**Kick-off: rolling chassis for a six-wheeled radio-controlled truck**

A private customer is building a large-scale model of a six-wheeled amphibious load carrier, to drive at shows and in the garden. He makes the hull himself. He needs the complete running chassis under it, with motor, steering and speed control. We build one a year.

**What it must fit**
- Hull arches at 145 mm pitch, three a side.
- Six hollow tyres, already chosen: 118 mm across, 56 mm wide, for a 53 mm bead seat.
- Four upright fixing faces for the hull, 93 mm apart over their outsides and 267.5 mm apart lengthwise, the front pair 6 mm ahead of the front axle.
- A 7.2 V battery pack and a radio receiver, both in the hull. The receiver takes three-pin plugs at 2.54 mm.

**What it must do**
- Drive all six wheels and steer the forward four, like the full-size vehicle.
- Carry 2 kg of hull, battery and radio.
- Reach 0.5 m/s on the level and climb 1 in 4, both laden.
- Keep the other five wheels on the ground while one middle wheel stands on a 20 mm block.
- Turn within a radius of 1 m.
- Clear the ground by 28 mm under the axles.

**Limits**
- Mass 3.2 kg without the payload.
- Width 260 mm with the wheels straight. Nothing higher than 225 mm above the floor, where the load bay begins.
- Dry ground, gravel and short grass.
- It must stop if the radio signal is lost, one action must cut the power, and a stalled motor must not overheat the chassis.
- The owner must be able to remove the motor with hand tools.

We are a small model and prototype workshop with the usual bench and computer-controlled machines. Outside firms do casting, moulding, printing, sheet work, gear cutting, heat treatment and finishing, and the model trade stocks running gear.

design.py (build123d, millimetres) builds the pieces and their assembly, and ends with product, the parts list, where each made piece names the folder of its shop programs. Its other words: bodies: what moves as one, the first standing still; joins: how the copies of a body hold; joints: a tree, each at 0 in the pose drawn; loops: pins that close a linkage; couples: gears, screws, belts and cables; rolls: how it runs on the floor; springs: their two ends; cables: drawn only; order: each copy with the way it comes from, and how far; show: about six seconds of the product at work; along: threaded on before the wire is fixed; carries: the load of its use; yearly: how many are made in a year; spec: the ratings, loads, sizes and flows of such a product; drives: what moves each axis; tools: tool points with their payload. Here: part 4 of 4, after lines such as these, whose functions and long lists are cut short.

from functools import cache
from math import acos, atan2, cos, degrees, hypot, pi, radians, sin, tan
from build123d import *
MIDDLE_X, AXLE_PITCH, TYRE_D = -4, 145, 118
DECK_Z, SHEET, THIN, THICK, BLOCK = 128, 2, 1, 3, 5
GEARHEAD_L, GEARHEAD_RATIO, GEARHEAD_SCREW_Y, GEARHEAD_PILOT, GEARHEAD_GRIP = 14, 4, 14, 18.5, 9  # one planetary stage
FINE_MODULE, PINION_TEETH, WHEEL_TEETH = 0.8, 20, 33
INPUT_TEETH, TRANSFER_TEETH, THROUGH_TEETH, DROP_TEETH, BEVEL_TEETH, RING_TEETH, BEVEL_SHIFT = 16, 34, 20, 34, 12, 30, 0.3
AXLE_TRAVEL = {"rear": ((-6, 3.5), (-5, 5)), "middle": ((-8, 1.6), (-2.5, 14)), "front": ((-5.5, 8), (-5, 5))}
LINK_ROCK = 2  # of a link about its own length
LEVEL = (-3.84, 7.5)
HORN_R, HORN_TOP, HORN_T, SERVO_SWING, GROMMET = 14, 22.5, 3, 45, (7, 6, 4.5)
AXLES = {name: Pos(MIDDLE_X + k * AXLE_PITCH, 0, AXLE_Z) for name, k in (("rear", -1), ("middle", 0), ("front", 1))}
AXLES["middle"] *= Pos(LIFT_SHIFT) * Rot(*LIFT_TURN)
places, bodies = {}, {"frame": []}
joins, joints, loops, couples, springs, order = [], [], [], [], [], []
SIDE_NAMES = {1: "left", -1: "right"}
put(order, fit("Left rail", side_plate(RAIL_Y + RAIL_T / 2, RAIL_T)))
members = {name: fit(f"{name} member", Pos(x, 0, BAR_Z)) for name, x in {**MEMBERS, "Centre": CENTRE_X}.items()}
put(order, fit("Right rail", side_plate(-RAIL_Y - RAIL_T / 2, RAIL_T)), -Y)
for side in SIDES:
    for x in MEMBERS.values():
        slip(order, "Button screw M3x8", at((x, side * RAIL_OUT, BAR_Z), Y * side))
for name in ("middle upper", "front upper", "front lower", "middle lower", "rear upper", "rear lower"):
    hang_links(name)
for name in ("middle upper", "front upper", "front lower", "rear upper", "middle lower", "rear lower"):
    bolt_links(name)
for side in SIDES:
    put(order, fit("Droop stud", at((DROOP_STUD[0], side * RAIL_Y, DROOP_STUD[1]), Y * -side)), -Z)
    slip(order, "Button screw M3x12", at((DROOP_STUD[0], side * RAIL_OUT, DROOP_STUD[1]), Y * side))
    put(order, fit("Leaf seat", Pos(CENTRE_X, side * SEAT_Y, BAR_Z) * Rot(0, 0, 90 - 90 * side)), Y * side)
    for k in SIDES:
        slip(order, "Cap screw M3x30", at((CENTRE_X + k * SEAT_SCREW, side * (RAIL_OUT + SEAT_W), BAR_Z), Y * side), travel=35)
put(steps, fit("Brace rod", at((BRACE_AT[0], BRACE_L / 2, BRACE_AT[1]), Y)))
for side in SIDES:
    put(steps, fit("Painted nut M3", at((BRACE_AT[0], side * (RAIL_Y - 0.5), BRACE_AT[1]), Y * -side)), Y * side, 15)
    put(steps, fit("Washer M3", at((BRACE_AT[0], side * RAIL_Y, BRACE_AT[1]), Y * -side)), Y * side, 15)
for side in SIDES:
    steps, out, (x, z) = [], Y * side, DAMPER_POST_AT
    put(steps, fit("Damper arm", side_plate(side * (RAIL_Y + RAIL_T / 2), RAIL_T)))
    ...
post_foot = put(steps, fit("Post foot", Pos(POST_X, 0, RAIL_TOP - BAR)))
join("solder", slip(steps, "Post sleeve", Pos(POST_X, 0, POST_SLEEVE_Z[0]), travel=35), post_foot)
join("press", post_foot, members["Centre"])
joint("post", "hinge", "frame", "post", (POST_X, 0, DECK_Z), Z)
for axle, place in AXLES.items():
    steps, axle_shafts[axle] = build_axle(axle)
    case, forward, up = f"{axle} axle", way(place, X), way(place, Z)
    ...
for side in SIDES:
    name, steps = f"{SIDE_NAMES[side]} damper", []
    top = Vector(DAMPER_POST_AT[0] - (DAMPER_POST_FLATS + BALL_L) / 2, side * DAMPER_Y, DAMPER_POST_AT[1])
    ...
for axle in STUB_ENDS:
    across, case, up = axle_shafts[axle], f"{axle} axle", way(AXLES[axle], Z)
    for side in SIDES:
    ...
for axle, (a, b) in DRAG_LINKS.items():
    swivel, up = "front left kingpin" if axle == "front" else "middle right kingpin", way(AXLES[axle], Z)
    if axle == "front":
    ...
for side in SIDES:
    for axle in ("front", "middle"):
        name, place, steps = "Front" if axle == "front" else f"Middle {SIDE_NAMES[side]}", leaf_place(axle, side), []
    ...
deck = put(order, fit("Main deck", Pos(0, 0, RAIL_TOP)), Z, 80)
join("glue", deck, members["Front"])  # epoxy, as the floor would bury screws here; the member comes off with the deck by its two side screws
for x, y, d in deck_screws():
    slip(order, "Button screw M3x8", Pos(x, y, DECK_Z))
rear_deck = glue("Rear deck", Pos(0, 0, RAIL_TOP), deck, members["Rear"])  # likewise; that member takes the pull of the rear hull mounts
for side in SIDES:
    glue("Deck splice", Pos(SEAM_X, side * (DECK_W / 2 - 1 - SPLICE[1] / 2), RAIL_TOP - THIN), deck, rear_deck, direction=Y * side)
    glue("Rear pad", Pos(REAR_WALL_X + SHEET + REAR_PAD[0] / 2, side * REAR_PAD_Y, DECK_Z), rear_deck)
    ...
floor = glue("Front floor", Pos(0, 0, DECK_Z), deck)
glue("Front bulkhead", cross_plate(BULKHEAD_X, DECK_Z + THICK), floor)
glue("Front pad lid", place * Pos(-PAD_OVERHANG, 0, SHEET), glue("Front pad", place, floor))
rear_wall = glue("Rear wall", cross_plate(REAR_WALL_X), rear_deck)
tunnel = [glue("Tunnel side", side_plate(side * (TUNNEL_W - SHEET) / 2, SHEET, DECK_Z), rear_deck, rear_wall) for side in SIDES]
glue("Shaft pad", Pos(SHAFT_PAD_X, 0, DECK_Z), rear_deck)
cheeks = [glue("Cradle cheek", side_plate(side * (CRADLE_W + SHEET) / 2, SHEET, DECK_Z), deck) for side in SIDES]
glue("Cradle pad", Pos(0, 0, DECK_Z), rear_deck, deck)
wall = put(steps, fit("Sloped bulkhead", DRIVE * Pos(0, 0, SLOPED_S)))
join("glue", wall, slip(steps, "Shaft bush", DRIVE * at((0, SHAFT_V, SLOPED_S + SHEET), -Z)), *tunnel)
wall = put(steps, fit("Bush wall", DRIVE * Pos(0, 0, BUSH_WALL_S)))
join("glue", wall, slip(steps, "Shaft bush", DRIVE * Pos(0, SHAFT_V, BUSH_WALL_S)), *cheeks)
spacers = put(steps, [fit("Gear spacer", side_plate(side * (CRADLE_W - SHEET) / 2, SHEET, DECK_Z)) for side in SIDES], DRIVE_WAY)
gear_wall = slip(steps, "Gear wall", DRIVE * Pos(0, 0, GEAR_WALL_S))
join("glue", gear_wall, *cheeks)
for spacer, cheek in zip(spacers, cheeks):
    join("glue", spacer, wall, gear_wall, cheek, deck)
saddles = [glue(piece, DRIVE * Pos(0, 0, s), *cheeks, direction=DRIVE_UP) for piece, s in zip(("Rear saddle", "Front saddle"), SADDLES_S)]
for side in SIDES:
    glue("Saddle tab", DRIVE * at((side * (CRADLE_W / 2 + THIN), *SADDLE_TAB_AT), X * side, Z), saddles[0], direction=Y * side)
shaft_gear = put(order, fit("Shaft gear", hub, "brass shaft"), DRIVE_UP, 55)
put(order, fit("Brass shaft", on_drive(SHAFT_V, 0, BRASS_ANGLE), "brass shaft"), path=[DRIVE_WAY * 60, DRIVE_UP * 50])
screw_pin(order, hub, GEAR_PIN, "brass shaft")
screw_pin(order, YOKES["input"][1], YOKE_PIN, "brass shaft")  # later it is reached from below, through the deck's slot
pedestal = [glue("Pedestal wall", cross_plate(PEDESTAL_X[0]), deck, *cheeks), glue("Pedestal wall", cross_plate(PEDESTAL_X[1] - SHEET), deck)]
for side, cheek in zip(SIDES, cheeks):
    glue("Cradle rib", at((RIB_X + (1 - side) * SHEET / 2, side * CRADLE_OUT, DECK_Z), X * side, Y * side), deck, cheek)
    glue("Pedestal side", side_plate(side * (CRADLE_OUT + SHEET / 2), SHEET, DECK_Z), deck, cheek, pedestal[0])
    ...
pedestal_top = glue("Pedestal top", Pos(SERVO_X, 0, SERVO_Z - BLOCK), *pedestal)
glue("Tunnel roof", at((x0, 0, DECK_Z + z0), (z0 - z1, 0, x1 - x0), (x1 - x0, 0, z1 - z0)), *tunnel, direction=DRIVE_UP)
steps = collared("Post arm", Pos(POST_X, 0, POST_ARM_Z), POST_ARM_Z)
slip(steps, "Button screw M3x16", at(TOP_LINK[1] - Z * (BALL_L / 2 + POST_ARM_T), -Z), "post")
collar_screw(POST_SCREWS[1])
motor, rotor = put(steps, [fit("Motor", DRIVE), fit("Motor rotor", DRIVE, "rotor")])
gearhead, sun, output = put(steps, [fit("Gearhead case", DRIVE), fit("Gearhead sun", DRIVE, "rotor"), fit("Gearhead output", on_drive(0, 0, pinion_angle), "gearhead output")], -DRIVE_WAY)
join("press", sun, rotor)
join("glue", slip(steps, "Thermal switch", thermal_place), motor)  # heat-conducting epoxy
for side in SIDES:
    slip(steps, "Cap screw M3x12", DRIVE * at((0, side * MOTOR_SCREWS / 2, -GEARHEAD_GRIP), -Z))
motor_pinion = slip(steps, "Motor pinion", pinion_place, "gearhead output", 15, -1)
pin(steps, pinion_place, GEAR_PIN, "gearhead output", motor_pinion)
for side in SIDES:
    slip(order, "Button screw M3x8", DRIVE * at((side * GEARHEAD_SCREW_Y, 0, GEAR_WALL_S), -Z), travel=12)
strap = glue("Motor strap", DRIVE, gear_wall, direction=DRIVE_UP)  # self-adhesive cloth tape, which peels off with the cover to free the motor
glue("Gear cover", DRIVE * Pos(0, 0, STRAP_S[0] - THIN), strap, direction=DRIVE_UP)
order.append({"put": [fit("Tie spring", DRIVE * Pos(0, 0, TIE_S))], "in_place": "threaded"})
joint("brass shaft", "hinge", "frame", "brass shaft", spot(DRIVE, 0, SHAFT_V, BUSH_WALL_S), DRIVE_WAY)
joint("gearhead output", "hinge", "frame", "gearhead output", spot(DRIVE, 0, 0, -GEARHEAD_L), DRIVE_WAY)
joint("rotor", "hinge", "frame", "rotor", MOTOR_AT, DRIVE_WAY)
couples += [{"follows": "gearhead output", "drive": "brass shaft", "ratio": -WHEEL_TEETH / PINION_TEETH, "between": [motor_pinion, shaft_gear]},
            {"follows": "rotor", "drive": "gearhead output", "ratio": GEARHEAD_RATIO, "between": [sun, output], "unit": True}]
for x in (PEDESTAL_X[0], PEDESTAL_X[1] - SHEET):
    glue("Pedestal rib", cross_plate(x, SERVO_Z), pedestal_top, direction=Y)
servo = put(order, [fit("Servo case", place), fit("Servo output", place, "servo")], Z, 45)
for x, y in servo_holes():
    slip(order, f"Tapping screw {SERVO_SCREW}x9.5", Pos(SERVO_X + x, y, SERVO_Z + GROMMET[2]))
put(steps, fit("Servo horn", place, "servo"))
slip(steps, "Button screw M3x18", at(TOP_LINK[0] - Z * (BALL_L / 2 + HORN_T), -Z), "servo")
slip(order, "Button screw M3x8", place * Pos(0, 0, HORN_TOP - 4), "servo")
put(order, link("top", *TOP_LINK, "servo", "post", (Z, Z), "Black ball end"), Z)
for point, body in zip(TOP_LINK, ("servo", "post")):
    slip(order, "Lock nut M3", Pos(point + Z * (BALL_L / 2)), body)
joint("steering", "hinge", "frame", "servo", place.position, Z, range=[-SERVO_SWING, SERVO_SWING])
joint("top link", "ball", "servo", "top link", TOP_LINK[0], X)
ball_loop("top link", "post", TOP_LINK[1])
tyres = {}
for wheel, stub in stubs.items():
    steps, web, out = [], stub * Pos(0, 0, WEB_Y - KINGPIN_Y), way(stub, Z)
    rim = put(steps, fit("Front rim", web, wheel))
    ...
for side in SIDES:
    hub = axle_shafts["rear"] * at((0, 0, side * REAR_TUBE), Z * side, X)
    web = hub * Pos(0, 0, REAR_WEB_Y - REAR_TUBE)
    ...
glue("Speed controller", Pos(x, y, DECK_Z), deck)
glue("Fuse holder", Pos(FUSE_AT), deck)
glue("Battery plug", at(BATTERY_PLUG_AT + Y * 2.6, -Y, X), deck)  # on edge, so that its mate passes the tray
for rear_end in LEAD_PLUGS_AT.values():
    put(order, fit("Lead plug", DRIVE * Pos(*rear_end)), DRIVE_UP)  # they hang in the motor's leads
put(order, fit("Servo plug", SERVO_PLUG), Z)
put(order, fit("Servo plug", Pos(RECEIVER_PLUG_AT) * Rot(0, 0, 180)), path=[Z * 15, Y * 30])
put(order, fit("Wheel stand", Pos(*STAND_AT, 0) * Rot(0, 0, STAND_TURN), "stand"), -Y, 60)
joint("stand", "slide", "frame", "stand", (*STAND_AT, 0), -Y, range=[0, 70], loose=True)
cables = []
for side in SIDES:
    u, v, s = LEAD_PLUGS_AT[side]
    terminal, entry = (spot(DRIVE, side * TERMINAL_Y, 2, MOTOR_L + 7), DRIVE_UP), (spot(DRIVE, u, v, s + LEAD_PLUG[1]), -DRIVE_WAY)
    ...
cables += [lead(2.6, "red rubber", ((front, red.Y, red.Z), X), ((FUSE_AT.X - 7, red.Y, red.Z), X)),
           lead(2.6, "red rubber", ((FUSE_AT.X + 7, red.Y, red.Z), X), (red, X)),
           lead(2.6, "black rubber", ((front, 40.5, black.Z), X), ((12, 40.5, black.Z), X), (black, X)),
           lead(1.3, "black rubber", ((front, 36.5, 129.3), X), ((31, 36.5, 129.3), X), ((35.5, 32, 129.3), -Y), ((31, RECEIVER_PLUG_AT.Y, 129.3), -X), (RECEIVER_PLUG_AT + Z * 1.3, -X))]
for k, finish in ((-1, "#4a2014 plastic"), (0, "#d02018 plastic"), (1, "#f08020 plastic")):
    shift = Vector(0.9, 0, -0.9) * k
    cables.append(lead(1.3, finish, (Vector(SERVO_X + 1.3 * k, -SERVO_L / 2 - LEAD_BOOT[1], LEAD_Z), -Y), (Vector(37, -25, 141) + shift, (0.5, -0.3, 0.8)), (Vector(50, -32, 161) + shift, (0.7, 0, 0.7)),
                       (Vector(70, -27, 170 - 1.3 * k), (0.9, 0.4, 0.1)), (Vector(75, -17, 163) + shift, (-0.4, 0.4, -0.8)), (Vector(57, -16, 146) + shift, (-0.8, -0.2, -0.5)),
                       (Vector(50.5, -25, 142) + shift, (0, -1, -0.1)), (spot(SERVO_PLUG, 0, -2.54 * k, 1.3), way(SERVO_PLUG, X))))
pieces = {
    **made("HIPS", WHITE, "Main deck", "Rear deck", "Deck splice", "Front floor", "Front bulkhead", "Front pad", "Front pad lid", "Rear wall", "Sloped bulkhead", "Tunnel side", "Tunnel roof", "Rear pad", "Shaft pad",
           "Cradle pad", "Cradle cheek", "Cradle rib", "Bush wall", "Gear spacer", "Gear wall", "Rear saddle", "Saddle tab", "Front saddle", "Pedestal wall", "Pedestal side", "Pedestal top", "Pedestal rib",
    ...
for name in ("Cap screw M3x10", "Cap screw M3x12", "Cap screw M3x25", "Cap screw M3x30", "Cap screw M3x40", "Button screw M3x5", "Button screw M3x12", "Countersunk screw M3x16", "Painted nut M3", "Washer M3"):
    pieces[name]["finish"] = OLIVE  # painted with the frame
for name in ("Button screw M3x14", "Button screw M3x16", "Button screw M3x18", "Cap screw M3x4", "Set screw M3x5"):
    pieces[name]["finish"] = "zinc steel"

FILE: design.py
MOTOR_RATIO = GEARHEAD_RATIO * WHEEL_TEETH / PINION_TEETH  # 6.6 to 1: 1360 rpm at the brass shaft
AXLE_RATIO = TRANSFER_TEETH / INPUT_TEETH * DROP_TEETH / THROUGH_TEETH * RING_TEETH / BEVEL_TEETH  # 60 to 1 in all: 150 rpm, 0.9 m/s and 5 N m at stall

# Each axle floats on four links; its heave and roll are counted at the two balls of its left lower link
HELD = {"steering": 0, "brass shaft": 0, **{f"{axle} {name}": 0 for axle in AXLES for name in ("heave.turn", "heave.lean", "roll.turn")}}

for j in joints:
    axle, kind = j["name"].split()[0], j["name"].split()[-1]
    if j["name"] in HELD:
        j["after"] = HELD
    elif kind in ("heave", "roll"):
        travel = {"turn": list(AXLE_TRAVEL[axle][kind == "roll"])}
        j.update(range={**travel, "lean": [-LINK_ROCK, LINK_ROCK]} if kind == "heave" else travel, after=HELD, lifted=True)
    elif kind in ("spline", "stroke"):
        moved_by = {"front": "front", "rear": "middle"}.get(axle, "rear") + " heave.turn"
        j.update(after={name: 0 for name in HELD if name != moved_by}, lifted=True)  # the range is the part of the stroke that one axle uses


def driving(turns, steering, seconds):
    move = {"middle heave.turn": LEVEL[0], "middle roll.turn": LEVEL[1], "brass shaft": round(360 * turns * AXLE_RATIO), "steering": steering}
    return {"move": {**HELD, **move}, "seconds": seconds, "steady": True}


product = {
    "name": "Stalwart FV-620 model, six-wheel-drive rolling chassis",
    "yearly": 1,
    "pieces": pieces,
    "bodies": bodies,
    "joins": joins,
    "joints": joints,
    "loops": loops,
    "couples": couples,
    "springs": springs,
    "cables": cables,
    "order": order,
    # On 7.2 V the motor gives 0.03 N m at its best, 0.12 N m at stall and 9000 rpm; gearhead and spur gears pass on 85%.
    "drives": [{"joint": "brass shaft", "by": [motor, rotor], "rated": round(0.03 * MOTOR_RATIO * 0.85, 2), "peak": round(0.12 * MOTOR_RATIO * 0.85, 2), "speed": round(9000 * 6 / MOTOR_RATIO)},
               {"joint": "steering", "by": servo, "rated": 0.33, "peak": 1, "speed": 350}],
    "tools": [{"on": deck, "at": (0, 0, DECK_Z), "payload_kg": 2}],
    "rolls": {"along": [1, 0, 0], "wheels": [["rear wheels", tyres[f"rear {side} wheel"]] for side in SIDE_NAMES.values()], "driven_by": "rear wheels"},
    "show": [{"move": {**HELD, "stand": 70}, "seconds": 0.6}, driving(0, 0, 0.8), driving(0.2, SERVO_SWING, 1.2), driving(0.55, -SERVO_SWING, 2), driving(0.75, 0, 1.2)],
    "carries": [{"on": [deck], "newtons": 20}],  # hull, battery and radio
    "spec": {"grams": 2800, "volts": 7.2, "size": [2 * AXLE_PITCH + TYRE_D, None, None]},
}
